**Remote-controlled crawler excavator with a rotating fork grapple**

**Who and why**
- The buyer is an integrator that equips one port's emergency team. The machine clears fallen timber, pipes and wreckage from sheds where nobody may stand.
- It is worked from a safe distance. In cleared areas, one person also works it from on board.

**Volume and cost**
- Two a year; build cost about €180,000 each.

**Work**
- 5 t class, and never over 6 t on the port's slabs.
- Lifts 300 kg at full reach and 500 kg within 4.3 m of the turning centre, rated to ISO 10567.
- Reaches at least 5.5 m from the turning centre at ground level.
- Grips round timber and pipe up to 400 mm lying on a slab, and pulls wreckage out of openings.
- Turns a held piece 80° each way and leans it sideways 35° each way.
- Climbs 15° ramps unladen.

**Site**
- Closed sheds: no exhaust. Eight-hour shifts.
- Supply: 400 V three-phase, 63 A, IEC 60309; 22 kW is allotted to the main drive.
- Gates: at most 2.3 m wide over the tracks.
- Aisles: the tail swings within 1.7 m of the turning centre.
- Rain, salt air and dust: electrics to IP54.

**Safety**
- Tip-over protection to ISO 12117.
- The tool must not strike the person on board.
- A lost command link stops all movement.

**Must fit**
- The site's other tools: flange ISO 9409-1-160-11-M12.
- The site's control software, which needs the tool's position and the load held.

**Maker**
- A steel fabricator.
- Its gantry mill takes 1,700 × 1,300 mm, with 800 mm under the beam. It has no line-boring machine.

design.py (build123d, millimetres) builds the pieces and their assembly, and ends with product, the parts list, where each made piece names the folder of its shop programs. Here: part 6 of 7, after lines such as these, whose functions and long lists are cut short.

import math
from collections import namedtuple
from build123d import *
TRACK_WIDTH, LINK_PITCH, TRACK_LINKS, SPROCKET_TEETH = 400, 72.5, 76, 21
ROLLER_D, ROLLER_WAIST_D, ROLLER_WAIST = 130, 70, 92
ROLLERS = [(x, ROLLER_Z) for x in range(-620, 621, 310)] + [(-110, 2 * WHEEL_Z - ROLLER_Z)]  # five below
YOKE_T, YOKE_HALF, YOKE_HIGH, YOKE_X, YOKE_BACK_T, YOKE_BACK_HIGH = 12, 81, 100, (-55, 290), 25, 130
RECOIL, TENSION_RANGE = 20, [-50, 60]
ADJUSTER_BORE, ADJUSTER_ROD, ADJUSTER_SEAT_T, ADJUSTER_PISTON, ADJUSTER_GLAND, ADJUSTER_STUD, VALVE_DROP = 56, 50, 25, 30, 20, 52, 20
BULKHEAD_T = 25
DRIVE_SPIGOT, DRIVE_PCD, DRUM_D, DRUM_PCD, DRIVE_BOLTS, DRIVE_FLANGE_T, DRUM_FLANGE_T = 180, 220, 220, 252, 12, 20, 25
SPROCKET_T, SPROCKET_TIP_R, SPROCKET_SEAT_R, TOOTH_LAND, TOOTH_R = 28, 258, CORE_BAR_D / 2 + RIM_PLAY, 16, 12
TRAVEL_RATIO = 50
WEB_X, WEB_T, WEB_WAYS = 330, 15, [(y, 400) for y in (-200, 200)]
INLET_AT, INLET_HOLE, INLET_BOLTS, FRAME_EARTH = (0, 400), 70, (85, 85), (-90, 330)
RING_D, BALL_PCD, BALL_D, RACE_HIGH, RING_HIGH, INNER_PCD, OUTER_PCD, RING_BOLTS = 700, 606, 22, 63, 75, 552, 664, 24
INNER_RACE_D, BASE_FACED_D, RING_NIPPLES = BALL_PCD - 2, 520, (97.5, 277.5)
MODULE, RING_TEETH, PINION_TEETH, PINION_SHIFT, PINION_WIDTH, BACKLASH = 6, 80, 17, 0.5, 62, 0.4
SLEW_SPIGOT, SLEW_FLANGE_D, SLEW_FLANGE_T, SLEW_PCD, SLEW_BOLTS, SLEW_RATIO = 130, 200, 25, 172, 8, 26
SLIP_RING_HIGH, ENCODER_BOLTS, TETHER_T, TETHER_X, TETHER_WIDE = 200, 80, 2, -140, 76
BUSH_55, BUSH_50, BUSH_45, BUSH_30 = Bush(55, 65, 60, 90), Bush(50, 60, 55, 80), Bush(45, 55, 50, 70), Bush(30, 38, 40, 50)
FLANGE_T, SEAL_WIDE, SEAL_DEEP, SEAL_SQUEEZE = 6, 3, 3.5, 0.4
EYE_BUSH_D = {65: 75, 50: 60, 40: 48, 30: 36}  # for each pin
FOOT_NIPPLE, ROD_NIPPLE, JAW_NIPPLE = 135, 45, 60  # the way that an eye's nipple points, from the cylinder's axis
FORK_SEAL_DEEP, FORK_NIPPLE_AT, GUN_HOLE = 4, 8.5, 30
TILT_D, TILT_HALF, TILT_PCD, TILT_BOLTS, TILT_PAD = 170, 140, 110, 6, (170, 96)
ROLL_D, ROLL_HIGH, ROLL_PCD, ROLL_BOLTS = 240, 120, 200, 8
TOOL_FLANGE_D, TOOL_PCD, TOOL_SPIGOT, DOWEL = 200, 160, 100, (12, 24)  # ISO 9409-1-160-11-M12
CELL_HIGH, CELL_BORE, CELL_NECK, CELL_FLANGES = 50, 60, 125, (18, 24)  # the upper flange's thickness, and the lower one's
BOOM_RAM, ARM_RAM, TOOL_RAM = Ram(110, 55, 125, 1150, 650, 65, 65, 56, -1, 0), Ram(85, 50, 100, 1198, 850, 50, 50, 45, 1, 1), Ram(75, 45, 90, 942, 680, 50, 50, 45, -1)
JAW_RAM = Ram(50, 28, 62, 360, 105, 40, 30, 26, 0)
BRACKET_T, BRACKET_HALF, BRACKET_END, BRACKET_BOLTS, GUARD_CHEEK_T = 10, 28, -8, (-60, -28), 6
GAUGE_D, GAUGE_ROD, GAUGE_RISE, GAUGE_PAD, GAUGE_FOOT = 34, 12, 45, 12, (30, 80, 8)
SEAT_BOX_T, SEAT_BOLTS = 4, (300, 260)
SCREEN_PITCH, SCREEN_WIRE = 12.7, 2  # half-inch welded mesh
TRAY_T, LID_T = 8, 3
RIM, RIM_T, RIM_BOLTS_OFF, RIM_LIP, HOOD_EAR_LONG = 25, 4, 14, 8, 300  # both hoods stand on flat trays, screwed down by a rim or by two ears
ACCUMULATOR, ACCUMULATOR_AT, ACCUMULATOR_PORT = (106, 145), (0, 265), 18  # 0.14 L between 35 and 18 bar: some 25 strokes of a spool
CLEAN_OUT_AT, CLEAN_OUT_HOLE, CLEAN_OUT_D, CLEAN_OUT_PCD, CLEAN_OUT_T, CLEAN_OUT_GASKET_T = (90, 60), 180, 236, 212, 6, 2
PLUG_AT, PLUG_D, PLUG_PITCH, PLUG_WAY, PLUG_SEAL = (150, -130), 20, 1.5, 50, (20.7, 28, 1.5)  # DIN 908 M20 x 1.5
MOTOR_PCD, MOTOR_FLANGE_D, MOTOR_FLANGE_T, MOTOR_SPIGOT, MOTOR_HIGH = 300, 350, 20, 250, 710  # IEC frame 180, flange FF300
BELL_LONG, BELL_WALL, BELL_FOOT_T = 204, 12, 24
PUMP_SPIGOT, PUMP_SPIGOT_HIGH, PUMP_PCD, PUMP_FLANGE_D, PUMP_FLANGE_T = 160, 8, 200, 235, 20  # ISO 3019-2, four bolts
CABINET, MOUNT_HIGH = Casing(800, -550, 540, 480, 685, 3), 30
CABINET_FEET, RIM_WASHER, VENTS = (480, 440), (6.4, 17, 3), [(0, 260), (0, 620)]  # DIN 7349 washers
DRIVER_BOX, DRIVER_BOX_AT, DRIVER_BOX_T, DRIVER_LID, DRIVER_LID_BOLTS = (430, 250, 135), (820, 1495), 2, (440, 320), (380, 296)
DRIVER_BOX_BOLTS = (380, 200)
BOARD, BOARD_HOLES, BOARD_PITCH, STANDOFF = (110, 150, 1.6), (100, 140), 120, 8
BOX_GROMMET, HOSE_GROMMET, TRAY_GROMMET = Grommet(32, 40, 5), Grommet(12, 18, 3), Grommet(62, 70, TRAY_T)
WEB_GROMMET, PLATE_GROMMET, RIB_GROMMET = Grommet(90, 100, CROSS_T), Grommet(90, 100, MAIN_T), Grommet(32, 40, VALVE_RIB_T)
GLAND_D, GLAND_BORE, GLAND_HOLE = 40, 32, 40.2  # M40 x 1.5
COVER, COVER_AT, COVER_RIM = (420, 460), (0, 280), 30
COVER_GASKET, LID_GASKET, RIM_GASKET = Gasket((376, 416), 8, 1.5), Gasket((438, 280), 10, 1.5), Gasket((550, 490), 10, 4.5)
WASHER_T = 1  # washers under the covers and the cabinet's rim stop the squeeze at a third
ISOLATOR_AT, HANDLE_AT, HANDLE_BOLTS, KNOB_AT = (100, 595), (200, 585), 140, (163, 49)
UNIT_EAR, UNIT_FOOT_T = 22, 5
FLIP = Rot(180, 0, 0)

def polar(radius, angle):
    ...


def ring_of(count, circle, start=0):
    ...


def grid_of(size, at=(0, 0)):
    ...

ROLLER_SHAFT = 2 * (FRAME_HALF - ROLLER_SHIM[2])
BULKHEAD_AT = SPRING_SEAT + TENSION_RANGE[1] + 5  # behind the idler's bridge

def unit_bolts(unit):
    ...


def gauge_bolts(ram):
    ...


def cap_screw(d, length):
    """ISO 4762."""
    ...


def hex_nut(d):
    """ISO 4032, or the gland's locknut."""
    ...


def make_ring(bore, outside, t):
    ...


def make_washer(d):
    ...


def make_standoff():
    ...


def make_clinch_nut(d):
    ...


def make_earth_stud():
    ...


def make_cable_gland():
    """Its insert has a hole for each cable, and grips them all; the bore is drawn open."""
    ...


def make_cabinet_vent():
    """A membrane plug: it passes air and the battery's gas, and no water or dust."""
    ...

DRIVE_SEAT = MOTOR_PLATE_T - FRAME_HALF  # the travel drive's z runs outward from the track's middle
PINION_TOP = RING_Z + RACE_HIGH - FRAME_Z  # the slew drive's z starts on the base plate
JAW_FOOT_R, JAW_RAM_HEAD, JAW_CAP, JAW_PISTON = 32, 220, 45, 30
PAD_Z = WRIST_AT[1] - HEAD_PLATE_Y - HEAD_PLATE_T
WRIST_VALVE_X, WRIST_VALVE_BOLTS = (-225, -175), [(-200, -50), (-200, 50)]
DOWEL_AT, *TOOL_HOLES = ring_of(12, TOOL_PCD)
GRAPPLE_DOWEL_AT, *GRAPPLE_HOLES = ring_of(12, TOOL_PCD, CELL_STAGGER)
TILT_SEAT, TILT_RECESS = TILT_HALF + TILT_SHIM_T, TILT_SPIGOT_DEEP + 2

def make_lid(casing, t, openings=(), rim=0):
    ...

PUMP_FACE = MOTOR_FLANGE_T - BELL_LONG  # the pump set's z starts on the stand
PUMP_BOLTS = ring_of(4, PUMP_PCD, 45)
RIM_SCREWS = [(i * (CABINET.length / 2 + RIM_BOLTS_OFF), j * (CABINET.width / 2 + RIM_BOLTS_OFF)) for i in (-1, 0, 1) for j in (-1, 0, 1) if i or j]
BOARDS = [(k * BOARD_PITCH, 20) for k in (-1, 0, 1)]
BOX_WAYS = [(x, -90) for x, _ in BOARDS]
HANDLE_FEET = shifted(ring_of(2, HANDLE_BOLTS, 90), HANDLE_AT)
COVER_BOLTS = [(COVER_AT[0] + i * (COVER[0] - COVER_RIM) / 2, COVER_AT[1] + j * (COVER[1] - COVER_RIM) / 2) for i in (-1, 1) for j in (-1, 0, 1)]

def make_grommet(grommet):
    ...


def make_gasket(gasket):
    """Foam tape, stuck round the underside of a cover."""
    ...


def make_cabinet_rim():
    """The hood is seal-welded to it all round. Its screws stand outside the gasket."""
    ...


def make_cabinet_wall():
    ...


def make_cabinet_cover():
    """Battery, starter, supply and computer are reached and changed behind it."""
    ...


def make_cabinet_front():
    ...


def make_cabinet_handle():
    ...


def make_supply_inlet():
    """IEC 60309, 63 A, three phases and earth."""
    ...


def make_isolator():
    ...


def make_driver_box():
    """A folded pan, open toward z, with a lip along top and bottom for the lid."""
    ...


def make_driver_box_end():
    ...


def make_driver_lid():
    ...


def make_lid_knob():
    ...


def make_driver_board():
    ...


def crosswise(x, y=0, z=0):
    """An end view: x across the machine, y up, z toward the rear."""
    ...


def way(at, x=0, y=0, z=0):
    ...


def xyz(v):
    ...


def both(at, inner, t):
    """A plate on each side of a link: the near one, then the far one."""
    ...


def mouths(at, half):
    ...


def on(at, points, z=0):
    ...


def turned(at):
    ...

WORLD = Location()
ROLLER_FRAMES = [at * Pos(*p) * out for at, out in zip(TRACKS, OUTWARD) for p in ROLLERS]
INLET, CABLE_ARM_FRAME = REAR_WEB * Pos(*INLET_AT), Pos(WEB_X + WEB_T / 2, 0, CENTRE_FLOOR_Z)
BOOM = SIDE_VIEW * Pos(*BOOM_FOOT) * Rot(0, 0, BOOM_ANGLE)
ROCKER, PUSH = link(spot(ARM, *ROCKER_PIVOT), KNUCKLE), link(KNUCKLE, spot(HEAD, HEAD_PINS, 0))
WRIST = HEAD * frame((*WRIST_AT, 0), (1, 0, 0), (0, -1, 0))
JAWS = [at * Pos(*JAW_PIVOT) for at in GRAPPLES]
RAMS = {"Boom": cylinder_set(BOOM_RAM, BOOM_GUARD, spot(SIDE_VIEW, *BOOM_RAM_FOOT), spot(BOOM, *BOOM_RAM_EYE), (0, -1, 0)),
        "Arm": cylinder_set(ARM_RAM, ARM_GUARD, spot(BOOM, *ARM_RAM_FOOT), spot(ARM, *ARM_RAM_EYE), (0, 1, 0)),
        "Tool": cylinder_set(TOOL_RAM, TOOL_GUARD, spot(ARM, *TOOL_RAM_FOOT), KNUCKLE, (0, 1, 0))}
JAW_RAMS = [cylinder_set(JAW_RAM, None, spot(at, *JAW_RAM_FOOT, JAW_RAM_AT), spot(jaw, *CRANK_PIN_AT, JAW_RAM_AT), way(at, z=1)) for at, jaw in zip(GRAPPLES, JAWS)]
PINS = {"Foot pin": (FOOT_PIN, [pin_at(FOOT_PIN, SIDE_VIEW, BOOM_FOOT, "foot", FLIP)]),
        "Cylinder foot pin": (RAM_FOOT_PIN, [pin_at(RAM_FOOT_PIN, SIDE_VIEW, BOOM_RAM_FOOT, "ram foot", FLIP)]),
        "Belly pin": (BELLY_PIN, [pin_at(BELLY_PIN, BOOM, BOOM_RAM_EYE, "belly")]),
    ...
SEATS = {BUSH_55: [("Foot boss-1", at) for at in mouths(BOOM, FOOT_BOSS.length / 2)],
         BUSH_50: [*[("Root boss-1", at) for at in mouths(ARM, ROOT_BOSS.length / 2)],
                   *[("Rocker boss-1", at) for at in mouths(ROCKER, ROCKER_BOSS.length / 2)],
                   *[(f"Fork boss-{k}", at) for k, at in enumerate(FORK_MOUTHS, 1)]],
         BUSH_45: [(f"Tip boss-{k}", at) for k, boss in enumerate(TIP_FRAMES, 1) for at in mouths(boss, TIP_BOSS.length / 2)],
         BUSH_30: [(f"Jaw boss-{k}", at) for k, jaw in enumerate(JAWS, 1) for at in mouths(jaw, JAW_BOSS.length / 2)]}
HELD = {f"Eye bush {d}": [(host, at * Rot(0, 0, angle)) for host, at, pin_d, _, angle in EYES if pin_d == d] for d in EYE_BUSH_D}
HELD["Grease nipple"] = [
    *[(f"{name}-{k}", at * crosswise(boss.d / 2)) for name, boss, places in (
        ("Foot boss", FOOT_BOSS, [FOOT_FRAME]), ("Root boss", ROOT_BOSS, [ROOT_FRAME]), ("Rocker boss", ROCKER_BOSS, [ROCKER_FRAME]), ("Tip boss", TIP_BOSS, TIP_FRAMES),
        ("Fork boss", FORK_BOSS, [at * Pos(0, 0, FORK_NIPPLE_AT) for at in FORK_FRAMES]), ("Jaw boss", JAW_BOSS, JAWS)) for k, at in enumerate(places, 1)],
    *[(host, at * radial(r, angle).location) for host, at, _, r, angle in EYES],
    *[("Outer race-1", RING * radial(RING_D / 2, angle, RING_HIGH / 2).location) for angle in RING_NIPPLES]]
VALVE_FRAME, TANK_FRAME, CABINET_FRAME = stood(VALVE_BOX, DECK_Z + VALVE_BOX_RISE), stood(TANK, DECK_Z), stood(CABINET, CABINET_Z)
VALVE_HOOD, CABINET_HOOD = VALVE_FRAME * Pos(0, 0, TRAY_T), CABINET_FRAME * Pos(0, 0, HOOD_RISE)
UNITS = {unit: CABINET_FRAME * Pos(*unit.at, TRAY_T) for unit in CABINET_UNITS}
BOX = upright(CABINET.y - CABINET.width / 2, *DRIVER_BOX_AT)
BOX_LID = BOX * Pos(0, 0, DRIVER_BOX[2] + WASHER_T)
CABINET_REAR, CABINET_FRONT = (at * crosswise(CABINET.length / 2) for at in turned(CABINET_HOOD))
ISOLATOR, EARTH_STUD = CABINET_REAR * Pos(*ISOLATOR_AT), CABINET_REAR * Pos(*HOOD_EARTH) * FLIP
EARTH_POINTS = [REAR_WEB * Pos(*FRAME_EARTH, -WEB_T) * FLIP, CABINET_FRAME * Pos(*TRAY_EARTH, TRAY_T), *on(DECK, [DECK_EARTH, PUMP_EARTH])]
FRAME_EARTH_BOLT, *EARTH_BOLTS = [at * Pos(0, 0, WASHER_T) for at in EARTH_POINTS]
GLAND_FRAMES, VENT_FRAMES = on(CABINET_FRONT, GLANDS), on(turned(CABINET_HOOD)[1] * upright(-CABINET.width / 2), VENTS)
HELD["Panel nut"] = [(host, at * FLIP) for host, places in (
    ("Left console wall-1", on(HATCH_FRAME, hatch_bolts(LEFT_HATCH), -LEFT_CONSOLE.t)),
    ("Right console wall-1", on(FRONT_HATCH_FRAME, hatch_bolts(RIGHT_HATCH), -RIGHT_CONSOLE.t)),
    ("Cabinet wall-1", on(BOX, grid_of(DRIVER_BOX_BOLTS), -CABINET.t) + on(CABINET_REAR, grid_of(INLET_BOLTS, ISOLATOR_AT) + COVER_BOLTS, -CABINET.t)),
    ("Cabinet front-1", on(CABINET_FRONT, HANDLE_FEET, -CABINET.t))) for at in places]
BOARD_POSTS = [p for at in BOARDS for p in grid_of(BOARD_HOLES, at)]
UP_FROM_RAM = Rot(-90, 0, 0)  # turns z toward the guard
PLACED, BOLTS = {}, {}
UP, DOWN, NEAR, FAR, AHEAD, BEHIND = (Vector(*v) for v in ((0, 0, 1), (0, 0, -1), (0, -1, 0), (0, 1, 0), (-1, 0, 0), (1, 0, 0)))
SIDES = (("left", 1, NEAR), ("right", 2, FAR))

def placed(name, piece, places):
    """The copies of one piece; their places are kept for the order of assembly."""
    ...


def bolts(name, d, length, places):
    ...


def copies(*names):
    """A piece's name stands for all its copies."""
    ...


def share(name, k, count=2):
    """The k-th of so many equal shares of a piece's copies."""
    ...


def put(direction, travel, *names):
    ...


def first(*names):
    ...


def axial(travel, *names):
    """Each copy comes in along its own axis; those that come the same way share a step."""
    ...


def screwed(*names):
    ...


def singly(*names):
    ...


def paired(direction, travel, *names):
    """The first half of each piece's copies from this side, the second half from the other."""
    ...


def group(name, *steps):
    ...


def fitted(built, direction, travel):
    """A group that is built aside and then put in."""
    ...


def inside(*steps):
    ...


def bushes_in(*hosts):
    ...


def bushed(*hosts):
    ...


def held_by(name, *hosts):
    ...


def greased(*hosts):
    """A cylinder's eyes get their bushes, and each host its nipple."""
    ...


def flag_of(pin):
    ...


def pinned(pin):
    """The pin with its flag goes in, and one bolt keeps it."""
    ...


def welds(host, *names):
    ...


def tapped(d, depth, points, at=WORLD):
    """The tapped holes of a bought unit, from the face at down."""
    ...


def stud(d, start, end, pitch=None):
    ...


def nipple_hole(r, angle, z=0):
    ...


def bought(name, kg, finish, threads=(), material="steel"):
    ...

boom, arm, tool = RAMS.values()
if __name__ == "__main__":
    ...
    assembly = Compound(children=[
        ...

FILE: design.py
        *bolts("Unit bolt", 6, 12, [p for unit, at in UNITS.items() for p in on(at, unit_bolts(unit), UNIT_FOOT_T)]),  # Unit bolt
        *placed("Rim washer", make_ring(*RIM_WASHER), on(CABINET_FRAME, RIM_SCREWS, TRAY_T)),  # Rim washer
        *placed("Rim gasket", make_gasket(RIM_GASKET), [CABINET_HOOD * Pos(0, 0, -RIM_T)]),  # Rim gasket
        *placed("Cabinet rim", make_cabinet_rim(), [CABINET_HOOD * Pos(0, 0, -RIM_T)]),  # Cabinet rim
        *bolts("Rim screw", 6, 16, on(CABINET_HOOD, RIM_SCREWS)),  # Rim screw
        *placed("Cabinet wall", make_cabinet_wall(), [CABINET_HOOD]),  # Cabinet wall
        *placed("Cabinet front", make_cabinet_front(), [CABINET_HOOD * Rot(0, 0, 180)]),  # Cabinet front
        *placed("Supply inlet", make_supply_inlet(), [INLET]),  # Supply inlet
        *bolts("Inlet bolt", 6, 16, on(INLET, grid_of(INLET_BOLTS), UNIT_FOOT_T)),  # Inlet bolt
        *placed("Isolator", make_isolator(), [ISOLATOR]),  # Isolator
        *placed("Cabinet handle", make_cabinet_handle(), on(CABINET_FRONT, [HANDLE_AT])),  # Cabinet handle
        *bolts("Panel bolt", 6, 16, on(ISOLATOR, grid_of(INLET_BOLTS), UNIT_FOOT_T) + on(CABINET_FRONT, HANDLE_FEET, UNIT_FOOT_T)),  # Panel bolt
        *placed("Cabinet lid", make_lid(CABINET, LID_T), [CABINET_HOOD * Pos(0, 0, CABINET.high)]),  # Cabinet lid
        *placed("Cable gland", make_cable_gland(), GLAND_FRAMES),  # Cable gland
        *placed("Cabinet vent", make_cabinet_vent(), VENT_FRAMES),  # Cabinet vent
        *placed("Gland nut", hex_nut(GLAND_D), [at * Pos(0, 0, -CABINET.t) * FLIP for at in GLAND_FRAMES + VENT_FRAMES]),  # Gland nut
        *placed("Panel nut", make_clinch_nut(6), [at for _, at in HELD["Panel nut"]]),  # Panel nut
        *placed("Earth stud", make_earth_stud(), [EARTH_STUD]),  # Earth stud
        *placed("Earth nut", hex_nut(6), [EARTH_STUD * Pos(0, 0, CABINET.t)]),  # Earth nut
        *placed("Earth washer", make_washer(8), EARTH_POINTS),  # Earth washer
        *bolts("Earth bolt", 8, 12, EARTH_BOLTS),  # Earth bolt
        *placed("Cover washer", make_washer(6), on(CABINET_REAR, COVER_BOLTS)),  # Cover washer
        *placed("Cover gasket", make_gasket(COVER_GASKET), on(CABINET_REAR, [COVER_AT], WASHER_T)),  # Cover gasket
        *placed("Cabinet cover", make_cabinet_cover(), [CABINET_REAR * Pos(0, 0, WASHER_T)]),  # Cabinet cover
        *bolts("Cover bolt", 6, 12, on(CABINET_REAR, COVER_BOLTS, WASHER_T + LID_T)),  # Cover bolt
        *placed("Driver box", make_driver_box(), [BOX]),  # Driver box
        *placed("Driver box end", make_driver_box_end(), both(BOX * crosswise(0), DRIVER_BOX[0] / 2 - DRIVER_BOX_T, DRIVER_BOX_T)),  # Driver box end
        *bolts("Driver box bolt", 6, 12, on(BOX, grid_of(DRIVER_BOX_BOLTS), DRIVER_BOX_T)),  # Driver box bolt
        *placed("Box grommet", make_grommet(BOX_GROMMET), on(BOX, BOX_WAYS, DRIVER_BOX_T)),  # Box grommet
        *placed("Standoff", make_standoff(), on(BOX, BOARD_POSTS)),  # Standoff
        *placed("Driver board", make_driver_board(), on(BOX, BOARDS, STANDOFF)),  # Driver board
        *placed("Board screw", cap_screw(3, 6), on(BOX, BOARD_POSTS, STANDOFF + BOARD[2])),  # Board screw
        *placed("Clinch nut", make_clinch_nut(5), on(BOX * FLIP, grid_of(DRIVER_LID_BOLTS), DRIVER_BOX_T - DRIVER_BOX[2])),  # Clinch nut
        *placed("Lid washer", make_washer(5), on(BOX_LID, grid_of(DRIVER_LID_BOLTS), -WASHER_T)),  # Lid washer
        *placed("Lid gasket", make_gasket(LID_GASKET), [BOX_LID]),  # Lid gasket
        *placed("Driver lid", make_driver_lid(), [BOX_LID]),  # Driver lid
        *placed("Lid knob", make_lid_knob(), on(BOX_LID, [KNOB_AT], DRIVER_BOX_T)),  # Lid knob
        *bolts("Knob bolt", 5, 10, [BOX_LID * Pos(*KNOB_AT) * FLIP]),  # Knob bolt
        *bolts("Driver lid bolt", 5, 10, on(BOX_LID, grid_of(DRIVER_LID_BOLTS), DRIVER_BOX_T)),  # Driver lid bolt
    ])

    # ---- What the pieces are made of
    ORANGE, RED, BLACK, BROWN, WHITE, GREY = "#f2560a paint", "#ee3c12 paint", "#161616 paint", "#3a2418 paint", "#ecebe4 paint", "#4a4d52 paint"
    S355, S235, DC01, ALLOY = "structural steel S355", "mild steel S235", "steel DC01", "alloy steel 42CrMo4"
    MADE = [
        (S355, BLACK, ["Centre floor", "Centre web", "Centre top", "Pedestal", "Ring seat", "Inner side plate", "Outer side plate", "Track roof", "Bulkhead",
                       "Motor plate", "Idler fork", "Idler shoe", "Idler bridge", "Idler guide", "Drive gusset", "Stone guard", "Cable arm",
                       "Swivel stop", "Base plate", "Belly cover"]),
        (S355, ORANGE, ["Main plate", "Foot collar", "Cylinder foot boss", "Tower web", "Cross plate", "Cross wing", "Outrigger", "Left deck", "Right deck", "Rear deck",
                        "Boom side", "Boom back", "Boom belly", "Boom baffle", "Lug baffle", "Boom nose", "Foot boss", "Boom ear", "Belly lug", "Belly boss", "Back lug",
                        "Hose guide", "Arm side", "Arm back", "Arm belly", "Root boss", "Rocker boss", "Tip boss", "Crown plate", "Crown boss", "Rocker",
                        "Push plate", "Push web", "Fork boss", "Pin flag", "End flag", "End washer", "Lashing eye", "Crown rib",
                        "Left hoop", "Right hoop", "Cross tube", "Cage post", "Cage foot"]),
        (S355, RED, ["Head ear", "Head plate", "Yoke cheek", "Yoke floor", "Grapple top", "Grapple cheek", "Jaw boss", "Crank", "Jaw tube", "Tube cap", "Jaw bar", "Tine",
                     "Yoke rear cheek", "Yoke side", "Grapple side", "Valve rib", "Jaw web", "Short spacer", "Long spacer", "Small flag", "Tilt plug", "Grapple spigot"]),
        (S235, ORANGE, ["Front rail", "Side rail", "Rear rail", "Front channel", "Side channel", "Rear channel", "Boom guard", "Boom guard bracket", "Arm guard",
                        "Arm guard bracket", "Tool guard", "Tool guard bracket", *[f"{name} guard cheek" for name in RAMS], "Floor spacer", "Floor", "Left console wall", "Left console top",
                        "Right console wall", "Right console top", "Hatch", "Seat box", "Lever pod", "Pod cap", "Hood ear", "Near skirt plate",
                        "Hand rail", "Screen frame", "Box spacer", "Valve tray", "Valve box wall", "Valve box lid", "Tank floor",
                        "Tank wall", "Tank rear wall", "Tank lid", "Suction flange", "Clean-out cover", "Skirt plate", "Right console back", "Front hatch",
                        "Right lever pod"]),
        (S235, BLACK, ["Stand leg", "Stand top", "Cabinet tray", "Cabinet rim", "Cabinet wall", "Cabinet front", "Cabinet lid", "Cabinet cover", "Access cover", "Encoder tether"]),
        (S235, BROWN, ["Rack sole", "Rack post", "Rack rail", "Rack tie", "Rack top"]),
        (DC01, WHITE, ["Driver box", "Driver box end", "Driver lid"]),
        (DC01, ORANGE, ["Canopy"]),
        (DC01, "steel", ["Tilt shim"]),
        (ALLOY, "steel", list(PINS)),
        ("case-hardening steel 16MnCr5", "steel", ["Slew pinion"]),
        ("phosphor bronze", "bronze", [f"Bush {bush.bore}" for bush in SEATS]),
        ("spring steel", BLACK, ["Recoil spring"]),
        ("cast iron", ORANGE, ["Counterweight"]),
        ("FR4", "green", ["Driver board"])]

    TRAVEL_DRIVE = f"travel drive: piston motor with spring brake and planetary reducer {TRAVEL_RATIO}:1, 4.8 kN m"
    FOR_TRACK = f"for the {TRACK_WIDTH} x {LINK_PITCH} rubber track"
    ROLLER_UNIT = f"track roller {ROLLER_D} {FOR_TRACK}: forged, treads hardened to 52 HRC, oil-filled for life behind metal face seals"
    IDLER_UNIT = f"front idler 460 {FOR_TRACK}: cast steel, rim and shoulders hardened to 52 HRC, oil-filled for life behind metal face seals"
    SLEW_UNIT = f"slew drive: piston motor with spring brake and planetary reducer {SLEW_RATIO}:1, 2.8 kN m"
    SLEW_RING = f"four-point slewing ball bearing {RING_D}, hardened inner teeth m{MODULE} z{RING_TEETH}, lip seals"
    SWIVEL_JOINT = "centre swivel, 6 oil ways, 250 bar, with slip ring 400 V 4 x 63 A and absolute encoder 14 bit 24 V RS-485, sealed to IP67"
    TRACK_ADJUSTER = f"grease track adjuster {ADJUSTER_BORE} x {TENSION_RANGE[1] - TENSION_RANGE[0]} with filling and release valve and M24 tie rod"
    TILT_UNIT = "helical rotary actuator 80 degrees, 4 kN m at 210 bar, with holding valve and two-channel 4-20 mA angle sensor"
    ROLL_UNIT = "vane rotary actuator 180 degrees, 1.5 kN m at 210 bar, with holding valve and two-channel 4-20 mA angle sensor"
    PUMP_UNIT = "piston pump 80 cm3, 280 bar, load-sensing and power-limited, with pilot pump 35 bar and jaw coupling"
    PUMP_MOTOR = "induction motor IEC 180 V1, 400 V 22 kW, 1470 rpm"
    STOP_STATION = "emergency stop station 68 x 68, 40 mm head, 2 NC, 24 V"
    RAM_KG = {"Boom": (33, 21), "Arm": (24, 18), "Tool": (16, 12)}

    def cylinder(ram):
        valve = ("holding valves that relieve at 180 bar on the full bore and 245 on the rod side" if ram == TOOL_RAM else
                 "holding valve" if ram.lowering_port is None else "pilot-opened holding valve and manual lowering screw")
        return f"hydraulic cylinder {ram.bore}/{ram.rod} x {ram.stroke}, 250 bar, with {valve}"

    def gauge(ram):
        return f"magnetostrictive stroke sensor {ram.stroke} mm, 24 V, two separate channels, 4-20 and 20-4 mA"

    # The bolts are class 10.9, zinc flake coated, and torqued with medium threadlocker, which also seals the bolts in the tank and in the cabinet's tray.
    BOUGHT = {
        **{name: {"bought": f"ISO4017 M{d}x{length}"} for name, (d, length) in BOLTS.items()},
        "Adjuster nut": {"bought": "ISO4032 M24"}, "Piston nut": {"bought": "ISO4032 M24"}, "Board screw": {"bought": "ISO4762 M3x6"},
        "Dowel": {"bought": f"ISO2338 {DOWEL[0]}x{DOWEL[1]}"}, "Standoff": {"bought": "STANDOFF M3x8"}, "Clinch nut": {"bought": "CLINCH M5"},
        "Panel nut": {"bought": "CLINCH M6"}, "Earth stud": {"bought": "STUD M6x16"}, "Earth nut": {"bought": "ISO4032 M6"},
        "Cover washer": bought("shim ring DIN 988 7 x 13 x 1", 0.001, "steel"), "Lid washer": {"bought": "ISO7089 M5"}, "Load cell screw": {"bought": "ISO4762 M12x35"},
        "Rim washer": bought("thick washer DIN 7349 6.4 x 17 x 3", 0.005, "zinc steel"), "Skirt washer": bought("square washer DIN 436 17.5 x 50 x 5", 0.09, "zinc steel"),
        "Skirt nut": {"bought": "ISO4032 M16"},
        "Roller shim": bought("pack of steel shim rings 17 x 50, in leaves of 0.25 to 1", 0.027, "steel"),
        "Earth washer": bought("serrated lock washer DIN 6798 A 8.4", 0.001, "zinc steel"),
        **{name: bought(f"self-adhesive EPDM foam sealing tape {g.wide} x {g.t}", 0.005, "black rubber", material="foam")
           for name, g in (("Cover gasket", COVER_GASKET), ("Lid gasket", LID_GASKET), ("Rim gasket", RIM_GASKET))},
        "Cabinet vent": bought("pressure-compensation plug M40 x 1.5, nylon, IP66, with membrane and O-ring", 0.05, "black plastic", stud(GLAND_D, 0, -14), "PA6"),
        "Cable gland": bought("cable gland M40 x 1.5, nylon, IP68, with multi-hole insert", 0.08, "black plastic", stud(GLAND_D, 0, -14), "PA6"),
        "Gland nut": bought("gland locknut M40 x 1.5, nylon", 0.01, "black plastic", tapped(GLAND_D, 9.5, [(0, 0)], FLIP), "PA6"),
        "Guide liner": bought("rubber edge trim for 12 mm plate, 290 long", 0.04, "black rubber", material="rubber EPDM"),
        "Grease nipple": bought("cone-head grease fitting M6 x 1", 0.003, "zinc steel", stud(6, 0, -5.5)),
        **{f"Dust seal {b.bore}": bought(f"pin dust seal {b.bore} x {b.bore + 2 * SEAL_WIDE} x {SEAL_DEEP}", 0.003, "black rubber", material="rubber NBR") for b in SEATS},
        "Fork seal": bought(f"pin dust seal {BUSH_50.bore} x {BUSH_50.d} x {FORK_SEAL_DEEP}", 0.005, "black rubber", material="rubber NBR"),
        **{f"Eye bush {d}": bought(f"hardened steel bush {d} x {EYE_BUSH_D[d]}, with grease grooves and lip seals", kg, "steel")
           for d, kg in ((65, 0.5), (50, 0.39), (40, 0.12), (30, 0.065))},
        "Track": bought(f"rubber track {TRACK_WIDTH} x {LINK_PITCH} x {TRACK_LINKS}, a toothed belt with steel cords and core bars", 235, "black rubber", material="rubber"),
        "Sprocket": bought(f"drive sprocket {FOR_TRACK}: cast steel, {SPROCKET_TEETH} teeth hardened to 52 HRC, bore {DRUM_D}, {DRIVE_BOLTS} holes on {DRUM_PCD}", 34, BLACK),
        "Roller": bought(ROLLER_UNIT, 11.5, BLACK), "Idler disc": bought(IDLER_UNIT, 43, BLACK),
        **{name: bought(unit, kg, BLACK, [hole for at in mouths(WORLD, half) for hole in tapped(16, 28, [(0, 0)], at)])
           for name, unit, kg, half in (("Roller shaft", ROLLER_UNIT, 2.5, ROLLER_SHAFT / 2), ("Idler axle", IDLER_UNIT, 3, YOKE_HALF))},
        "Track adjuster": bought(TRACK_ADJUSTER, 14, BLACK, stud(24, 3 - YOKE_BACK_T, -ADJUSTER_STUD)),
        "Adjuster piston": bought(TRACK_ADJUSTER, 2.3, "chrome", stud(24, BULKHEAD_AT + BULKHEAD_T - 6, BULKHEAD_AT + ADJUSTER_STUD)),
        "Travel motor": bought(TRAVEL_DRIVE, 36, BLACK, tapped(12, DRIVE_FLANGE_T, ring_of(DRIVE_BOLTS, DRIVE_PCD), Pos(0, 0, DRIVE_SEAT) * FLIP)),
        "Travel rotor": bought(TRAVEL_DRIVE, 6, "steel"),
        "Travel drum": bought(TRAVEL_DRIVE, 28, BLACK, tapped(12, DRUM_FLANGE_T, ring_of(DRIVE_BOLTS, DRUM_PCD), Pos(0, 0, -SPROCKET_T / 2))),
        "Inner race": bought(SLEW_RING, 44, "blackened steel"),
        "Outer race": bought(SLEW_RING, 46, BLACK, tapped(14, 35, ring_of(RING_BOLTS, OUTER_PCD), Pos(0, 0, RING_HIGH))
                             + [hole for angle in RING_NIPPLES for hole in nipple_hole(RING_D / 2, angle, RING_HIGH / 2)]),
        "Slew housing": bought(SLEW_UNIT, 25, GREY),
        "Slew shaft": bought(SLEW_UNIT, 8, "steel", tapped(12, 26, [(0, 0)], Pos(0, 0, PINION_TOP - PINION_WIDTH + 1) * FLIP)),
        "Slew rotor": bought(SLEW_UNIT, 4, "steel"),
        "Swivel body": bought(SWIVEL_JOINT, 25, BLACK),
        "Swivel spindle": bought(SWIVEL_JOINT, 14, "steel"),

        "Slew encoder": bought(SWIVEL_JOINT, 3, "aluminium", tapped(6, 16, ring_of(2, ENCODER_BOLTS), Pos(0, 0, SLIP_RING_HIGH)), "aluminium"),
        **{f"{name} {part}": piece for name, (ram, *_) in RAMS.items() for part, piece in {
            "barrel": bought(cylinder(ram), RAM_KG[name][0], ORANGE, tapped(8, 16, gauge_bolts(ram), UP_FROM_RAM * Pos(0, 0, ram.tube / 2 + GAUGE_PAD))
                             + nipple_hole(ram.eye_r, FOOT_NIPPLE)),
            "rod": bought(cylinder(ram), RAM_KG[name][1], "chrome"),
            "rod eye": bought(cylinder(ram), 5, ORANGE, tapped(12, 22, [(x, 0) for x in BRACKET_BOLTS], UP_FROM_RAM * Pos(0, 0, ram.eye_r))
                              + nipple_hole(ram.eye_r, ROD_NIPPLE)),
            "gauge": bought(gauge(ram), 2.5, ORANGE, material="stainless steel 304"),
            "gauge rod": bought(gauge(ram), 0.6, "chrome", stud(10, 0, BRACKET_T), "stainless steel 304")}.items()},
        "Jaw barrel": bought(cylinder(JAW_RAM), 2.8, RED, nipple_hole(JAW_FOOT_R, 180 - JAW_NIPPLE)),
        "Jaw rod": bought(cylinder(JAW_RAM), 1.9, "chrome", nipple_hole(JAW_RAM.eye_r, JAW_NIPPLE)),
        "Tilt housing": bought(TILT_UNIT, 28, RED, tapped(16, 30, grid_of(TILT_PAD), Pos(0, 0, PAD_Z))),
        "Tilt shaft": bought(TILT_UNIT, 17, RED, [t for at in turned(WORLD) for t in tapped(12, 24, ring_of(TILT_BOLTS, TILT_PCD), at * crosswise(TILT_HALF))
                                                  + tapped(12, 24, [(0, 0)], at * crosswise(TILT_HALF - TILT_RECESS))]),
        "Roll housing": bought(ROLL_UNIT, 17, RED, tapped(12, 26, ring_of(ROLL_BOLTS, ROLL_PCD, 22.5))),
        "Roll shaft": bought(ROLL_UNIT, 11, RED, tapped(12, 21.5, TOOL_HOLES, Pos(0, 0, -ROLL_HIGH) * FLIP)),
        "Load cell": bought("six-axis flange load cell ISO 9409-1-160 with a 100 mm recess below, 50 kN and 20 kN m, resolving 20 N, IP67, with amplifier 24 V CAN", 8, RED,
                            tapped(12, CELL_FLANGES[1], [(x, -y) for x, y in GRAPPLE_HOLES], Pos(0, 0, -CELL_HIGH) * FLIP)),
        "Wrist valve": bought("load-sensing valve bank, three proportional 4/3 valves 24 V 0.8 A compensated to 4, 2.5 and 8 L/min, 250 bar, with 4-20 mA pressure sensor", 5.5, RED,
                              tapped(8, 16, WRIST_VALVE_BOLTS, FLIP)),
        "Jaw valve": bought("flow divider with holding valves in an aluminium block, with diaphragm accumulator 0.75 L, 250 bar", 10, RED),
        "Screen": bought(f"welded wire mesh {SCREEN_PITCH} x {SCREEN_PITCH} x {SCREEN_WIRE}, cut to size", 3.6, ORANGE, material=S235),
        "Seat": bought("operator's seat, vinyl on foam, with lap belt and seat switch 24 V", 15, "black plastic", tapped(8, 18, grid_of(SEAT_BOLTS), FLIP), "PVC"),
        "Lever": bought("two-axis joystick 24 V CAN, with three thumb rollers and enabling trigger", 0.9, "black plastic"),
        "Stop button": bought(STOP_STATION, 0.15, "#e8c21a plastic", material="PC"),
        "Stop button head": bought(STOP_STATION, 0.03, "#c0281e plastic", material="PC"),
        "Pilot manifold": bought("pilot manifold, 12 proportional pressure valves and a lock valve 24 V 0.8 A, 35 bar, with check valve and 4-20 mA pressure sensor", 25, "aluminium",
                                 tapped(ACCUMULATOR_PORT, 14, [ACCUMULATOR_AT], Pos(0, 0, 110)), "aluminium"),
        "Accumulator": bought("diaphragm accumulator 0.5 L, 100 bar, precharged to 14 bar, M18 x 1.5", 1.6, BLACK, stud(ACCUMULATOR_PORT, 0, -12)),
        "Return filter": bought("tank-top return filter 10 um, 160 L/min, with filler, dipstick, breather and drain ports", 4, ORANGE, material="aluminium"),
        "Suction filter": bought("side-wall suction strainer 100 um, 250 L/min, 51 bore, with O-ring flange and shut-off valve", 5, ORANGE, material="aluminium"),
        "Drain plug": bought(f"screw plug DIN 908 M{PLUG_D} x {PLUG_PITCH}, magnetic", 0.04, "zinc steel", stud(PLUG_D, 0, -14, PLUG_PITCH)),
        "Plug seal": bought(f"bonded seal M{PLUG_D}", 0.003, "zinc steel"),
        "Clean-out gasket": bought(f"flat gasket {CLEAN_OUT_HOLE} x {CLEAN_OUT_D} x {CLEAN_OUT_GASKET_T}, fibre with NBR", 0.06, "green", material="fibre"),
        "Main valve": bought("load-sensing sectional main valve, 6 closed-centre pilot-operated spools, 120 L/min, relief 245 bar, one port relief 180 bar, with 4-20 mA pressure sensor",
                             62, GREY, material="cast iron"),
        "Oil cooler": bought("oil cooler 6 kW with guarded fan 24 V 120 W and thermostat 45 C", 26, BLACK, material="aluminium"),
        "Bell housing": bought(f"bell housing {MOTOR_FLANGE_D} x {BELL_LONG} for a pump flange ISO 3019-2 {PUMP_SPIGOT}", 8.5, "aluminium",
                               tapped(16, BELL_FOOT_T, PUMP_BOLTS, Pos(0, 0, PUMP_FACE) * FLIP), "aluminium"),
        "Pump": bought(PUMP_UNIT, 42, GREY, material="cast iron"), "Pump rotor": bought(PUMP_UNIT, 14, "steel"),
        "Coupling hub": bought(PUMP_UNIT, 2.3, "steel"), "Coupling spider": bought(PUMP_UNIT, 0.1, "#c0281e rubber", material="TPU"),
        "Pump motor": bought(PUMP_MOTOR, 135, "#24262b paint", tapped(12, 26, [(0, 0)], Pos(0, 0, MOTOR_HIGH)), "cast iron"),
        "Motor rotor": bought(PUMP_MOTOR, 50, "steel"), "Terminal box": bought(PUMP_MOTOR, 6, ORANGE, material="cast iron"),
        "Rubber mount": bought("rubber mount 40 x 30, M8 stud and hole", 0.08, "black rubber", stud(8, 0, -10) + tapped(8, 13, [(0, 0)], Pos(0, 0, MOUNT_HIGH)), "rubber NR"),
        **{name: bought(f"rubber grommet {g.bore} x {g.hole} x {g.wall}", 0.01, "black rubber", material="rubber NBR")
           for name, g in (("Box grommet", BOX_GROMMET), ("Hose grommet", HOSE_GROMMET), ("Tray grommet", TRAY_GROMMET),
                           ("Web grommet", WEB_GROMMET), ("Plate grommet", PLATE_GROMMET), ("Rib grommet", RIB_GROMMET))},
        "Supply inlet": bought("panel inlet IEC 60309, 400 V 63 A, 3P + E, IP67, with sealed terminal cap", 0.6, "#c0281e plastic", material="PA6"),
        "Cable cleat": bought("two-bolt cable cleat for 26 mm cable", 0.12, "black plastic", material="PA6"),
        "Isolator": bought("panel isolator 400 V 63 A, four poles, the fourth for 24 V DC, with padlock handle and earth terminal", 0.5, "#c0281e plastic", material="PA6"),
        "Cabinet handle": bought(f"bridge handle, holes at {HANDLE_BOLTS}", 0.1, "aluminium", material="aluminium"),
        "Lid knob": bought("mushroom knob 28, M5", 0.01, "black plastic", tapped(5, 12, [(0, 0)], FLIP), "PA6"),
        "Safety controller": bought("safety controller 24 V 10 W, PL d, with ten fail-safe 4-20 mA inputs 14 bit, CAN, RS-485, Ethernet, watchdog and eight switched 5 A outputs",
                                    1.2, "#e8c21a plastic", material="PA6"),
        "Beacon": bought("amber LED beacon with horn 24 V 10 W, 105 dB, IP66, switched apart", 0.4, "#f08a12 plastic", material="PC"),
        "Fuse block": bought("fuse block 24 V, four ways: 5, 7.5, 20 and 2 A", 0.2, "grey plastic", material="PA6"),
        "Radio": bought("radio remote receiver 24 V 5 W, IP66, CAN, with two-channel stop relay, key selector and aerial", 1.5, "#d9cfa6 plastic", material="PC"),
        "Contactor": bought("motor starter 400 V 22 kW with breaker, residual-current trip, overload, phase-sequence relay, two contactors and auxiliary contact, coils 24 V",
                            5, "grey plastic", material="PA6"),
        "Power supply": bought("power supply 400 V to 24 V 40 A with battery charger, 10 min buffer timer and deep-discharge cut-out", 3.3, "aluminium", material="aluminium"),
        "Computer": bought("fanless computer 24 V 40 W with RS-485 and Ethernet", 4.5, "aluminium", material="aluminium"),
        "Gyro": bought("fibre-optic gyro 24 V 8 W", 1.8, "aluminium", material="aluminium"),
        "Backup battery": bought("sealed lead backup battery 24 V 12 Ah, fused", 8, "black plastic", material="ABS")}

    # ---- Undercarriage
    # The centre frame, 1360 x 1160, has its seat faced before the cable arm and the side frames are welded on
    centre_frame = group("centre frame", first("Centre floor"), put(UP, 320, "Centre web"), put(UP, 320, "Centre top"), put(UP, 100, "Pedestal"), put(UP, 100, "Ring seat"))
    track_frame = sum([
        centre_frame, first("@centre frame"), put(BEHIND, 120, "Cable arm"),
        paired(NEAR, 300, "Inner side plate", "Motor plate", "Track roof", "Idler guide", "Drive gusset", "Outer side plate"), put(DOWN, 280, "Bulkhead"),
        axial(30, "Web grommet-2", "Web grommet-3"), axial(60, "Supply inlet"), screwed("Inlet bolt"),
        [{"put": [copy], "path": [xyz(AHEAD * WEB_X), xyz(DOWN * 200)]} for copy in copies("Earth washer-1", "Frame earth bolt")],
        put(UP, 50, "Cable cleat"), screwed("Cleat bolt")], [])
    forks = [group(f"idler fork {k}", first(f"Idler bridge-{k}"), put(AHEAD, 50, *share("Idler fork", k)), put(NEAR, 50, f"Idler shoe-{2 * k - 1}"),
                   put(FAR, 50, f"Idler shoe-{2 * k}")) for k in (1, 2)]

    def idler_steps(k):
        yoke = group(f"idler yoke {k}", forks[k - 1], first(f"@idler fork {k}"), axial(40, f"Recoil spring-{k}"), axial(400, f"Track adjuster-{k}", f"Adjuster piston-{k}"),
                     axial(40, f"Adjuster nut-{k}"), put(AHEAD, 320, f"Idler disc-{k}", f"Idler axle-{k}"), screwed(*share("Idler bolt", k)))
        return fitted(yoke, AHEAD, 1000) + axial(80, f"Piston nut-{k}")

    def roller_steps(k):
        side = DOWN if k % len(ROLLERS) else UP
        return put(side, 160, f"Roller-{k}", f"Roller shaft-{k}") + put(side, 100, *share("Roller shim", k, len(ROLLER_FRAMES)))

    def drive_steps(k, outward):
        built = group(f"travel drive {k}", first(f"Travel motor-{k}", f"Travel rotor-{k}", f"Travel drum-{k}"), put(outward, 180, f"Sprocket-{k}"), screwed(*share("Sprocket bolt", k)))
        return fitted(built, outward, 480) + put(-outward, 260, *share("Travel bolt", k))

    undercarriage = sum([
        track_frame, idler_steps(1), idler_steps(2), *[roller_steps(k + 1) for k in range(len(ROLLER_FRAMES))], screwed("Roller bolt"),
        put(DOWN, 130, "Stone guard"), screwed("Stone guard bolt"),
        *[drive_steps(k, outward) for _, k, outward in SIDES], put(UP, 260, "Swivel body", "Swivel spindle", "Slew encoder"), screwed("Swivel bolt"),
        put(DOWN, 20, "Belly cover"), screwed("Belly bolt"),
        put(UP, 420, "Inner race", "Outer race"), screwed("Inner race bolt"), greased("Outer race"),
        [{"put": copies("Track"), "in_place": "threaded"}]], [])  # the endless tracks are levered on with the adjusters slack, then tensioned with grease

    # ---- Upper body
    # The deck's core, 1525 x 1100, has its seat faced before the rest is welded on
    core = group("deck core", first("Base plate"), put(UP, 100, "Main plate"), put(UP, 660, "Tower web"), put(UP, 220, "Cross plate"),
                 paired(NEAR, 130, "Foot collar", "Cylinder foot boss"))
    deck = group("deck", core, first("@deck core"), put(UP, 220, "Cross wing"), put(UP, 220, "Outrigger"), put(UP, 500, "Left deck", "Right deck"), put(UP, 100, "Rear deck"),
                 put(AHEAD, 100, "Front rail"), put(BEHIND, 100, "Rear rail"), paired(NEAR, 100, "Side rail"),
                 put(DOWN, 160, "Front channel"), put(DOWN, 160, "Rear channel"), put(DOWN, 160, "Side channel"), put(AHEAD, 30, "Skirt plate", "Near skirt plate"),
                 axial(10, "Skirt washer"), screwed("Skirt bolt"), [{"put": copies("Skirt nut"), "path": [xyz(BEHIND * 22), xyz(NEAR * 150), xyz(AHEAD * 100)]}],
                 axial(30, "Web grommet-1", "Plate grommet"), put(DOWN, 240, "Counterweight"), screwed("Counterweight bolt"))
    slew_drive = group("slew drive", first("Slew housing", "Slew shaft", "Slew rotor"), put(DOWN, 70, "Slew pinion"), axial(20, "End washer"), screwed("Pinion bolt"))
    turntable = sum([fitted(deck, UP, 340), screwed("Outer race bolt"), fitted(slew_drive, UP, 420), screwed("Slew drive bolt"),
                     [{"put": copies("Swivel stop"), "path": [xyz(AHEAD * 120), xyz(UP * 650)]}], put(UP, 320, "Encoder tether"), screwed("Swivel stop bolt"),
                     screwed("Encoder bolt"), put(UP, 220, "Access cover"), screwed("Access bolt")], [])

    def nutted(wall):
        return group(wall.lower(), first(wall), axial(8, *held_by("Panel nut", wall)))

    valve_hood = group("valve box", first("Valve box wall-1"), put(UP, 440, "Valve box wall-2"), put(UP, 50, "Valve box lid"), put(DOWN, 20, "Hood ear"))
    cabinet_hood = group("cabinet", nutted("Cabinet wall"), first("@cabinet wall"), put(BEHIND, 25, "Earth stud"), axial(20, "Earth nut"),
                         fitted(nutted("Cabinet front"), UP, 720), put(UP, 50, "Cabinet lid"), put(DOWN, 20, "Cabinet rim"), put(DOWN, 20, "Rim gasket"))
    station = group("station", first("Floor"), fitted(nutted("Left console wall-1"), UP, 380), fitted(nutted("Right console wall"), UP, 380),
                    *[put(UP, 380, copy) for copy in copies("Left console wall-2", "Right console back", "Seat box", "Left console top", "Right console top")],
                    put(NEAR, 80, "Lever pod"), put(UP, 80, "Right lever pod"), axial(30, "Pod cap"), axial(15, "Hose grommet"),
                    put(NEAR, 20, "Hatch", "Front hatch"), screwed("Hatch bolt"), put(UP, 300, "Seat"), screwed("Seat bolt"),
                    axial(110, "Lever"), screwed("Lever bolt"))
    cage = group("cage", first("Left hoop"), put(FAR, 60, "Cross tube"), put(FAR, 60, "Right hoop"), put(DOWN, 60, "Cage post"), put(DOWN, 30, "Cage foot"),
                 put(NEAR, 60, "Hand rail"), put(FAR, 60, "Screen frame"), put(FAR, 60, "Screen"))
    tank = group("tank", first("Tank floor"), put(UP, 660, "Tank wall"), put(UP, 660, "Tank rear wall"), put(BEHIND, 30, "Suction flange"), put(UP, 50, "Tank lid"),
                 axial(10, "Plug seal"), axial(20, "Drain plug"))
    stand = group("motor stand", first("Stand top"), put(DOWN, 50, "Stand leg"))
    pump_set = group("pump set", stand, first("@motor stand"), put(UP, 200, "Bell housing"), put(DOWN, 380, "Pump", "Pump rotor", "Coupling spider", "Coupling hub"),
                     screwed("Pump bolt"))
    rack = group("rack", first("Rack sole"), put(UP, 50, "Rack post"), put(UP, 780, *share("Rack rail", 1)), put(UP, 80, *share("Rack rail", 2)), put(UP, 80, "Rack tie"), put(UP, 50, "Rack top"))
    driver_box = group("driver box", first("Driver box"), put(NEAR, 160, "Driver box end"), put(NEAR, 160, "Standoff"), axial(8, "Clinch nut"))
    cabinet_cover = group("cabinet cover", first("Cabinet cover"), put(AHEAD, 20, "Cover gasket"))
    driver_lid = group("driver lid", first("Driver lid"), put(FAR, 20, "Lid gasket"), axial(20, "Lid knob"), screwed("Knob bolt"))
    outfit = sum([
        put(UP, 120, "Box spacer"), put(UP, 60, "Valve tray"), screwed("Valve tray bolt"), axial(20, "Tray grommet"), put(UP, 60, "Pilot manifold"), screwed("Manifold bolt"),
        axial(20, "Accumulator"), fitted(valve_hood, UP, 280), screwed("Hood screw"),
        fitted(tank, UP, 560), screwed("Tank bolt"), axial(320, "Return filter", "Suction filter"), screwed("Filter bolt"),
        put(UP, 20, "Clean-out gasket"), put(UP, 20, "Clean-out cover"), screwed("Clean-out bolt"),
        put(UP, 400, "Main valve", "Oil cooler"), screwed("Main valve bolt", "Cooler bolt"),
        fitted(pump_set, UP, 560), screwed("Stand bolt"), put(UP, 140, "Pump motor", "Motor rotor", "Terminal box"),
        [{"put": [bolt], "path": [xyz(UP * 60), xyz(polar(100, 45 + 90 * k))]} for k, bolt in enumerate(copies("Motor bolt"))],
        put(UP, 140, "Canopy"), screwed("Canopy bolt"),
        put(UP, 40, "Rubber mount"), put(UP, 60, "Cabinet tray"), screwed("Cabinet bolt"),
        put(UP, 260, "Contactor", "Power supply", "Computer", "Gyro", "Backup battery", "Safety controller", "Fuse block"),
        axial(260, *copies("Earth washer")[1:]), axial(260, "Unit bolt", "Earth bolt"),
        axial(20, "Rim washer"), fitted(cabinet_hood, UP, 280), screwed("Rim screw"),
        fitted(rack, UP, 800), screwed("Rack bolt"), put(UP, 40, "Radio", "Beacon"), screwed("Radio bolt", "Beacon bolt"), axial(60, "Isolator", "Cabinet handle"), screwed("Panel bolt"),
        axial(25, "Cable gland", "Cabinet vent"), axial(20, "Gland nut"), axial(20, "Cover washer"), fitted(cabinet_cover, BEHIND, 20), screwed("Cover bolt"),
        fitted(driver_box, NEAR, 200), screwed("Driver box bolt"), axial(15, "Box grommet"),
        put(NEAR, 160, "Driver board"), axial(12, "Board screw"), axial(20, "Lid washer"), fitted(driver_lid, NEAR, 30), screwed("Driver lid bolt"),
        put(UP, 80, "Floor spacer"), fitted(station, UP, 400), screwed("Floor bolt"),
        put(UP, 110, "Stop button", "Stop button head"), screwed("Stop button bolt"), fitted(cage, UP, 900),
        [{"put": [bolt], "path": [xyz(UP * 30), xyz(NEAR * 300)]} for bolt in share("Cage bolt", 1, 4)[::-1]], singly(*copies("Cage bolt")[4:])], [])

    # ---- Boom, arm and linkage
    boom_box = group("boom", first("Boom side-2"), put(NEAR, 230, "Boom back", "Boom belly"), put(NEAR, 230, "Boom baffle", "Lug baffle", "Boom nose"), put(NEAR, 50, "Boom side-1"),
                     put(NEAR, 230, "Foot boss"), put(way(BOOM, y=1), 100, "Belly lug"), paired(NEAR, 110, "Boom ear", "Belly boss"),
                     put(way(BOOM, y=-1), 200, "Back lug"), paired(NEAR, 30, "Lashing eye"), screwed("Boom plug"),
                     put(way(BOOM, y=-1), 160, *copies("Hose guide")[:8]), axial(25, *copies("Guide liner")[:8]), bushed("Foot boss"), greased("Foot boss"))
    arm_box = group("arm", first("Arm side-2"), put(NEAR, 180, "Arm back", "Arm belly"), put(NEAR, 50, "Arm side-1"), put(NEAR, 230, "Root boss", "Rocker boss", "Tip boss-1"),
                    paired(NEAR, 90, "Crown plate", "Crown rib"), put(NEAR, 90, "Crown boss-1", "Crown boss-3"), put(FAR, 90, "Crown boss-2", "Crown boss-4"),
                    put(NEAR, 60, "Hose guide-9", "Hose guide-10"), put(FAR, 60, "Hose guide-11", "Hose guide-12"), axial(25, *copies("Guide liner")[8:]),
                    bushed("Root boss", "Rocker boss", "Tip boss-1"), greased("Root boss", "Rocker boss", "Tip boss-1"))
    push_link = group("push link", first("Push web"), paired(NEAR, 80, "Push plate", "Fork boss"), put(NEAR, 180, "Tip boss-2"), bushed("Fork boss", "Tip boss-2"),
                      axial(10, "Fork seal"), greased("Fork boss", "Tip boss-2"))

    def ram_steps(name, direction):
        k, at = list(RAMS).index(name) + 1, RAMS[name].eye
        guard = group(f"{name.lower()} guard", first(f"{name} guard"), put(way(at, y=-1), 160, f"{name} guard bracket"), put(way(at, y=-1), 160, f"{name} guard cheek"))
        built = group(f"{name.lower()} cylinder", first(f"{name} barrel", f"{name} rod", f"{name} rod eye"), greased(f"{name} barrel", f"{name} rod eye"),
                      put(way(at, y=1), 60, f"{name} gauge", f"{name} gauge rod"),
                      screwed(*share("Gauge bolt", k, 3)), guard, [{"put": [f"@{name.lower()} guard"], "path": [xyz(way(at, x=1) * 12), xyz(way(at, y=1) * 180)]}],
                      screwed(*share("Guard bolt", k, 3)))
        return fitted(built, direction, 300)

    # ---- Wrist and grapple
    TOOL_UP = way(WRIST, z=1)
    head = group("head", first("Head plate"), put(TOOL_UP, 50, "Head ear"), screwed("Ear bolt"))
    yoke = group("yoke", first("Yoke floor"), put(TOOL_UP, 50, "Yoke cheek", "Yoke rear cheek"), paired(FAR, 50, "Yoke side"))
    grapple = group("grapple body", first("Grapple top"), put(TOOL_UP, 30, "Grapple spigot"), put(-TOOL_UP, 50, "Grapple cheek"), paired(FAR, 150, "Grapple side"), put(TOOL_UP, 80, "Short spacer", "Long spacer"),
                    put(way(WRIST, x=-1), 50, "Valve rib"), axial(20, "Rib grommet"), put(TOOL_UP, 30, "Dowel-2"))

    def jaw_frame(k):
        axis, tines = way(JAWS[k - 1], z=1), share("Tine", k)
        return group(f"jaw {k}", first(f"Jaw tube-{k}"), put(axis, 220, tines[0]), *[put(axis * side, 160, crank) for crank, side in zip(share("Crank", k), (-1, -1, 1))],
                     put(-axis, 60, tines[1]), put(axis, 60, tines[2]), put(axis, 360, f"Jaw bar-{k}", f"Jaw boss-{k}"), axial(15, *share("Tube cap", k)),
                     put(way(JAWS[k - 1], x=1), 150, f"Jaw web-{k}"), bushed(f"Jaw boss-{k}"), greased(f"Jaw boss-{k}"))

    def jaw_steps(k):
        outward, parts = way(JAWS[k - 1], x=1), (f"Jaw barrel-{k}", f"Jaw rod-{k}")
        return sum([fitted(jaw_frame(k), -TOOL_UP, 200), pinned(f"Jaw pin-{k}"), fitted(group(f"jaw cylinder {k}", first(*parts), greased(*parts)), outward, 200),
                    pinned(f"Jaw cylinder pin-{k}"), pinned(f"Crank pin-{k}")], [])

    wrist = group("wrist", yoke, first("@yoke"), put(-TOOL_UP, 60, "Roll housing", "Roll shaft"), screwed("Roll bolt"),
                  put(TOOL_UP, 220, "Tilt housing", "Tilt shaft"), put(TOOL_UP, 170, "Tilt shim"), axial(40, "Tilt plug"), screwed("Tilt plug bolt", "Tilt bolt"),
                  put(TOOL_UP, 200, "Wrist valve"), screwed("Wrist valve bolt"),
                  fitted(head, TOOL_UP, 160), screwed("Head bolt"),
                  put(-TOOL_UP, 30, "Dowel-1"), put(-TOOL_UP, 40, "Load cell"), axial(75, "Load cell screw"), fitted(grapple, -TOOL_UP, 200), screwed("Grapple bolt"),
                  axial(110, "Jaw valve"), screwed("Jaw valve bolt"), jaw_steps(1), jaw_steps(2))

    front = sum([
        fitted(boom_box, way(BOOM, x=1), 300), pinned("Foot pin-1"), ram_steps("Boom", way(boom.eye, y=1)), pinned("Cylinder foot pin-1"), pinned("Belly pin-1"),
        fitted(arm_box, way(BOOM, x=1), 300), pinned("Boom pin-1"), ram_steps("Arm", way(arm.eye, y=1)), pinned("Back pin-1"), pinned("Crown pin-1"),
        paired(NEAR, 50, "Rocker"), pinned("Rocker pin-1"), fitted(push_link, way(PUSH, x=1), 200), ram_steps("Tool", way(tool.eye, y=1)), pinned("Crown pin-2"),
        pinned("Rocker pin-2"), axial(20, "End flag"), screwed("End bolt"),
        fitted(wrist, -TOOL_UP, 250), pinned("Head pin-1"), pinned("Head pin-2")], [])

    def with_pins(*pins):
        return inside(*map(pinned, copies(*pins)))

    def with_eye(host):
        return copies(host) + inside(greased(host))

    PUMP_SHAFT = copies("Motor rotor", "Coupling hub", "Coupling spider", "Pump rotor")
    bodies = {
        "undercarriage": inside(track_frame),
        **{f"{side} {part}": members for side, k, _ in SIDES for part, members in {
            "sprocket": [f"Travel drum-{k}", f"Sprocket-{k}", *share("Sprocket bolt", k)], "travel rotor": [f"Travel rotor-{k}"], "idler": [f"Idler disc-{k}"],
            "recoil": [*inside(forks[k - 1]), f"Idler axle-{k}", *share("Idler bolt", k)], "adjuster": [f"Track adjuster-{k}", f"Adjuster nut-{k}", f"Recoil spring-{k}"]}.items()},
        **{f"roller {k}": [copy] for k, copy in enumerate(copies("Roller"), 1)},
        "pump shaft": PUMP_SHAFT,
        "upper body": [*[copy for copy in inside(deck, outfit) if copy not in PUMP_SHAFT], *with_pins("Foot pin", "Cylinder foot pin"), *inside(greased("Outer race")),
                       *copies("Outer race", "Outer race bolt", "Slew housing", "Slew drive bolt", "Swivel spindle", "Swivel stop", "Swivel stop bolt", "Slew encoder",
                               "Encoder tether", "Encoder bolt", "Access cover", "Access bolt")],
        "slew pinion": copies("Slew shaft", "Slew pinion", "End washer", "Pinion bolt"), "slew rotor": copies("Slew rotor"),
        "boom": inside(boom_box) + with_pins("Belly pin", "Boom pin", "Back pin"),
        "arm": inside(arm_box) + with_pins("Crown pin"),
        "rocker": copies("Rocker", "End flag", "End bolt") + with_pins("Rocker pin"),
        "push link": inside(push_link),
        **{f"{name.lower()} barrel": with_eye(f"{name} barrel") + copies(f"{name} gauge", *share("Gauge bolt", k, 3)) for k, name in enumerate(RAMS, 1)},
        **{f"{name.lower()} rod": with_eye(f"{name} rod eye") + copies(*[f"{name} {part}" for part in ("rod", "gauge rod", "guard", "guard bracket", "guard cheek")], *share("Guard bolt", k, 3))
           for k, name in enumerate(RAMS, 1)},
        "head": inside(head) + copies("Tilt housing", "Head bolt") + with_pins("Head pin"),
        "yoke": inside(yoke) + copies("Tilt shaft", "Tilt shim", "Tilt plug", "Tilt plug bolt", "Tilt bolt", "Roll housing", "Roll bolt", "Wrist valve", "Wrist valve bolt"),
        "grapple": inside(grapple) + with_pins("Jaw pin", "Jaw cylinder pin") + copies(
            "Roll shaft", "Dowel-1", "Load cell", "Load cell screw", "Grapple bolt", "Jaw valve", "Jaw valve bolt"),
        **{f"jaw {k}": inside(jaw_frame(k)) + with_pins(f"Crank pin-{k}") for k in (1, 2)},
        **{f"jaw {k} {part}": with_eye(f"Jaw {part}-{k}") for k in (1, 2) for part in ("barrel", "rod")}}

    # All welds are MAG fillets, but for the bevelled butt welds of the cross wings, the skirt's mitres, the boom's nose and the cage's chin
    joins = [
        *welds("Centre floor", "Centre web", "Centre top", "Inner side plate"), *welds("Centre top", "Centre web", "Pedestal", "Inner side plate"), *welds("Pedestal", "Ring seat"),
        *welds("Cable arm", "Centre floor", "Centre web-2"),
        *[weld for k in (1, 2) for weld in [
            *welds(f"Inner side plate-{k}", f"Motor plate-{k}", f"Bulkhead-{k}", f"Track roof-{k}"), *welds(f"Outer side plate-{k}", f"Bulkhead-{k}", f"Track roof-{k}"),
            *[w for rib in share("Idler guide", k) + share("Drive gusset", k) for w in welds(rib, f"Inner side plate-{k}", f"Outer side plate-{k}")],
            *welds(f"Motor plate-{k}", *share("Drive gusset", k)), *welds(("Near skirt plate", "Skirt plate")[k - 1], f"Front rail-{k}", f"Front channel-{k}"),
            *welds(f"Boom ear-{k}", f"Lashing eye-{k}"), *welds(f"Valve box wall-{k}", f"Hood ear-{k}"), *welds(f"Cross wing-{k}", "Cross plate", "Rear deck"),
            *welds(f"Idler bridge-{k}", *share("Idler fork", k)),
            *welds(f"Main plate-{k}", f"Foot collar-{k}", f"Cylinder foot boss-{k}", f"Outrigger-{k}", f"Front rail-{k}", f"Front channel-{k}", ("Left deck", "Right deck")[k - 1]),
            *welds(("Left deck", "Right deck")[k - 1], f"Outrigger-{k}", f"Front rail-{k}", f"Side rail-{k}", "Rear deck"),
            *welds(f"Side rail-{k}", f"Side channel-{k}", f"Front rail-{k}", "Rear rail", "Rear deck"), *welds(f"Front rail-{k}", f"Front channel-{k}"),
            *welds(f"Side channel-{k}", f"Front channel-{k}", "Rear channel", f"Outrigger-{k}", f"Cross wing-{k}"),
            *welds(f"Boom side-{k}", f"Boom ear-{k}", f"Belly lug-{k}"), *welds(f"Belly lug-{k}", f"Belly boss-{k}"),
            *welds(f"Grapple cheek-{k}", f"Long spacer-{k}", f"Short spacer-{3 - k}"),
            *welds(f"Arm side-{k}", f"Crown plate-{k}", f"Hose guide-{7 + 2 * k}", f"Hose guide-{8 + 2 * k}"), *welds(f"Crown plate-{k}", f"Crown boss-{k}", f"Crown boss-{k + 2}", f"Crown rib-{k}"),
            *welds(f"Push plate-{k}", f"Fork boss-{k}", "Push web", "Tip boss-2"),
            *welds(f"Jaw tube-{k}", *share("Tine", k), *share("Crank", k), *share("Tube cap", k)), *welds(f"Jaw bar-{k}", *share("Tine", k)), *welds(f"Jaw boss-{k}", *share("Crank", k)),
            *welds(f"Jaw web-{k}", f"Jaw tube-{k}", *share("Crank", k)[::2]),
            *welds(("Left hoop", "Right hoop")[k - 1], "Cross tube", f"Cage post-{k}", f"Cage foot-{k}"), *welds(f"Cage post-{k}", f"Cage foot-{k + 2}"),
            *welds(f"Rack tie-{k}", *share("Rack post", k)), *[w for rail in (k, k + 2) for w in welds(f"Rack rail-{rail}", f"Rack post-{k}", f"Rack post-{k + 2}")]]],
        *[[fork, shoe, "weld"] for fork, shoe in zip(copies("Idler fork"), copies("Idler shoe"))],
        *welds("Base plate", "Main plate", "Cross plate", "Outrigger"), *welds("Main plate", "Tower web", "Cross plate"), *welds("Rear deck", "Cross plate", "Rear rail"), *welds("Rear rail", "Rear channel"),
        *welds("Boom side", "Boom back", "Boom belly", "Boom nose", "Foot boss"), *welds("Boom side-2", "Boom baffle", "Lug baffle"),
        *welds("Boom back", "Boom baffle", "Lug baffle", "Boom nose", "Back lug", *copies("Hose guide")[:8]), *welds("Boom belly", "Boom nose", "Belly lug"),
        *welds("Arm side", "Arm back", "Arm belly", "Root boss", "Rocker boss", "Tip boss-1"),
        *[weld for name in RAMS for weld in welds(f"{name} guard", f"{name} guard bracket", f"{name} guard cheek") + welds(f"{name} guard bracket", f"{name} guard cheek")],
        *welds("Head plate", "Head ear"), *welds("Yoke floor", "Yoke cheek", "Yoke rear cheek", "Yoke side"), *welds("Yoke cheek", "Yoke side"),
        *welds("Grapple top", "Grapple cheek", "Grapple side", "Grapple spigot"), *welds("Grapple cheek", "Grapple side"), *welds("Grapple cheek-2", "Valve rib"),
        *[[pin, flag_of(pin), "weld"] for pin in copies(*PINS)],
        *welds("Floor", "Left console wall", "Right console wall", "Right console back", "Seat box"), *welds("Seat box", "Left console wall-2", "Right console wall"),
        *welds("Lever pod", "Pod cap-1", "Left console wall-1"), *welds("Right lever pod", "Pod cap-2", "Right console top"),
        *[weld for top, *walls in (("Left console top", *copies("Left console wall")), ("Right console top", "Right console wall", "Right console back"),
                                   ("Valve box lid", *copies("Valve box wall")), ("Tank lid", "Tank wall", "Tank rear wall"), ("Cabinet lid", "Cabinet wall", "Cabinet front"))
          for weld in welds(top, *walls) + welds(*walls)],
        *welds("Tank floor", "Tank wall", "Tank rear wall"), *welds("Tank rear wall", "Suction flange"),
        *welds("Stand top", "Stand leg"), *welds("Rack post", "Rack sole", "Rack top"), *welds("Rack top", "Rack tie", *share("Rack rail", 2)),
        *welds("Cabinet rim", "Cabinet wall", "Cabinet front"), *welds("Driver box", "Driver box end"),
        *welds("Right hoop", "Left hoop", "Hand rail", "Screen frame"), *welds("Screen frame", "Screen"),
        *[join for host, bush, seal in bushes_in() for join in ([bush, host, "press"], [seal, bush, "press"])],
        *[[f"{name}-{k}", host, "press"] for name in HELD if name != "Grease nipple" for k, (host, _) in enumerate(HELD[name], 1)],
        *[[f"Fork seal-{k}", f"Fork boss-{k}", "press"] for k in (1, 2)], *[[copy, "Driver box-1", "press"] for copy in copies("Standoff", "Clinch nut")],
        ["Earth stud-1", "Cabinet wall-1", "press"], ["Dowel-1", "Roll shaft-1", "press"], ["Dowel-2", "Grapple top-1", "press"], ["Motor rotor-1", "Coupling hub-1", "press"],
        ["Cover gasket-1", "Cabinet cover-1", "glue"], ["Lid gasket-1", "Driver lid-1", "glue"], ["Rim gasket-1", "Cabinet rim-1", "glue"]]

    # Each cylinder: its name, the bodies at its foot and at its rod, its places, and the rod's and the barrel's copy
    CYLINDERS = [(name.lower(), foot, far, RAMS[name], f"{name} rod-1", f"{name} barrel-1")
                 for name, foot, far in (("Boom", "upper body", "boom"), ("Arm", "boom", "arm"), ("Tool", "arm", "rocker"))]
    CYLINDERS += [(f"jaw {k}", "grapple", f"jaw {k}", JAW_RAMS[k - 1], f"Jaw rod-{k}", f"Jaw barrel-{k}") for k in (1, 2)]

    def stroke_range(c):
        out = (c.eye.position - c.foot.position).length - c.ram.closed
        return [round(-out, 2), round(c.ram.stroke - out, 2)]
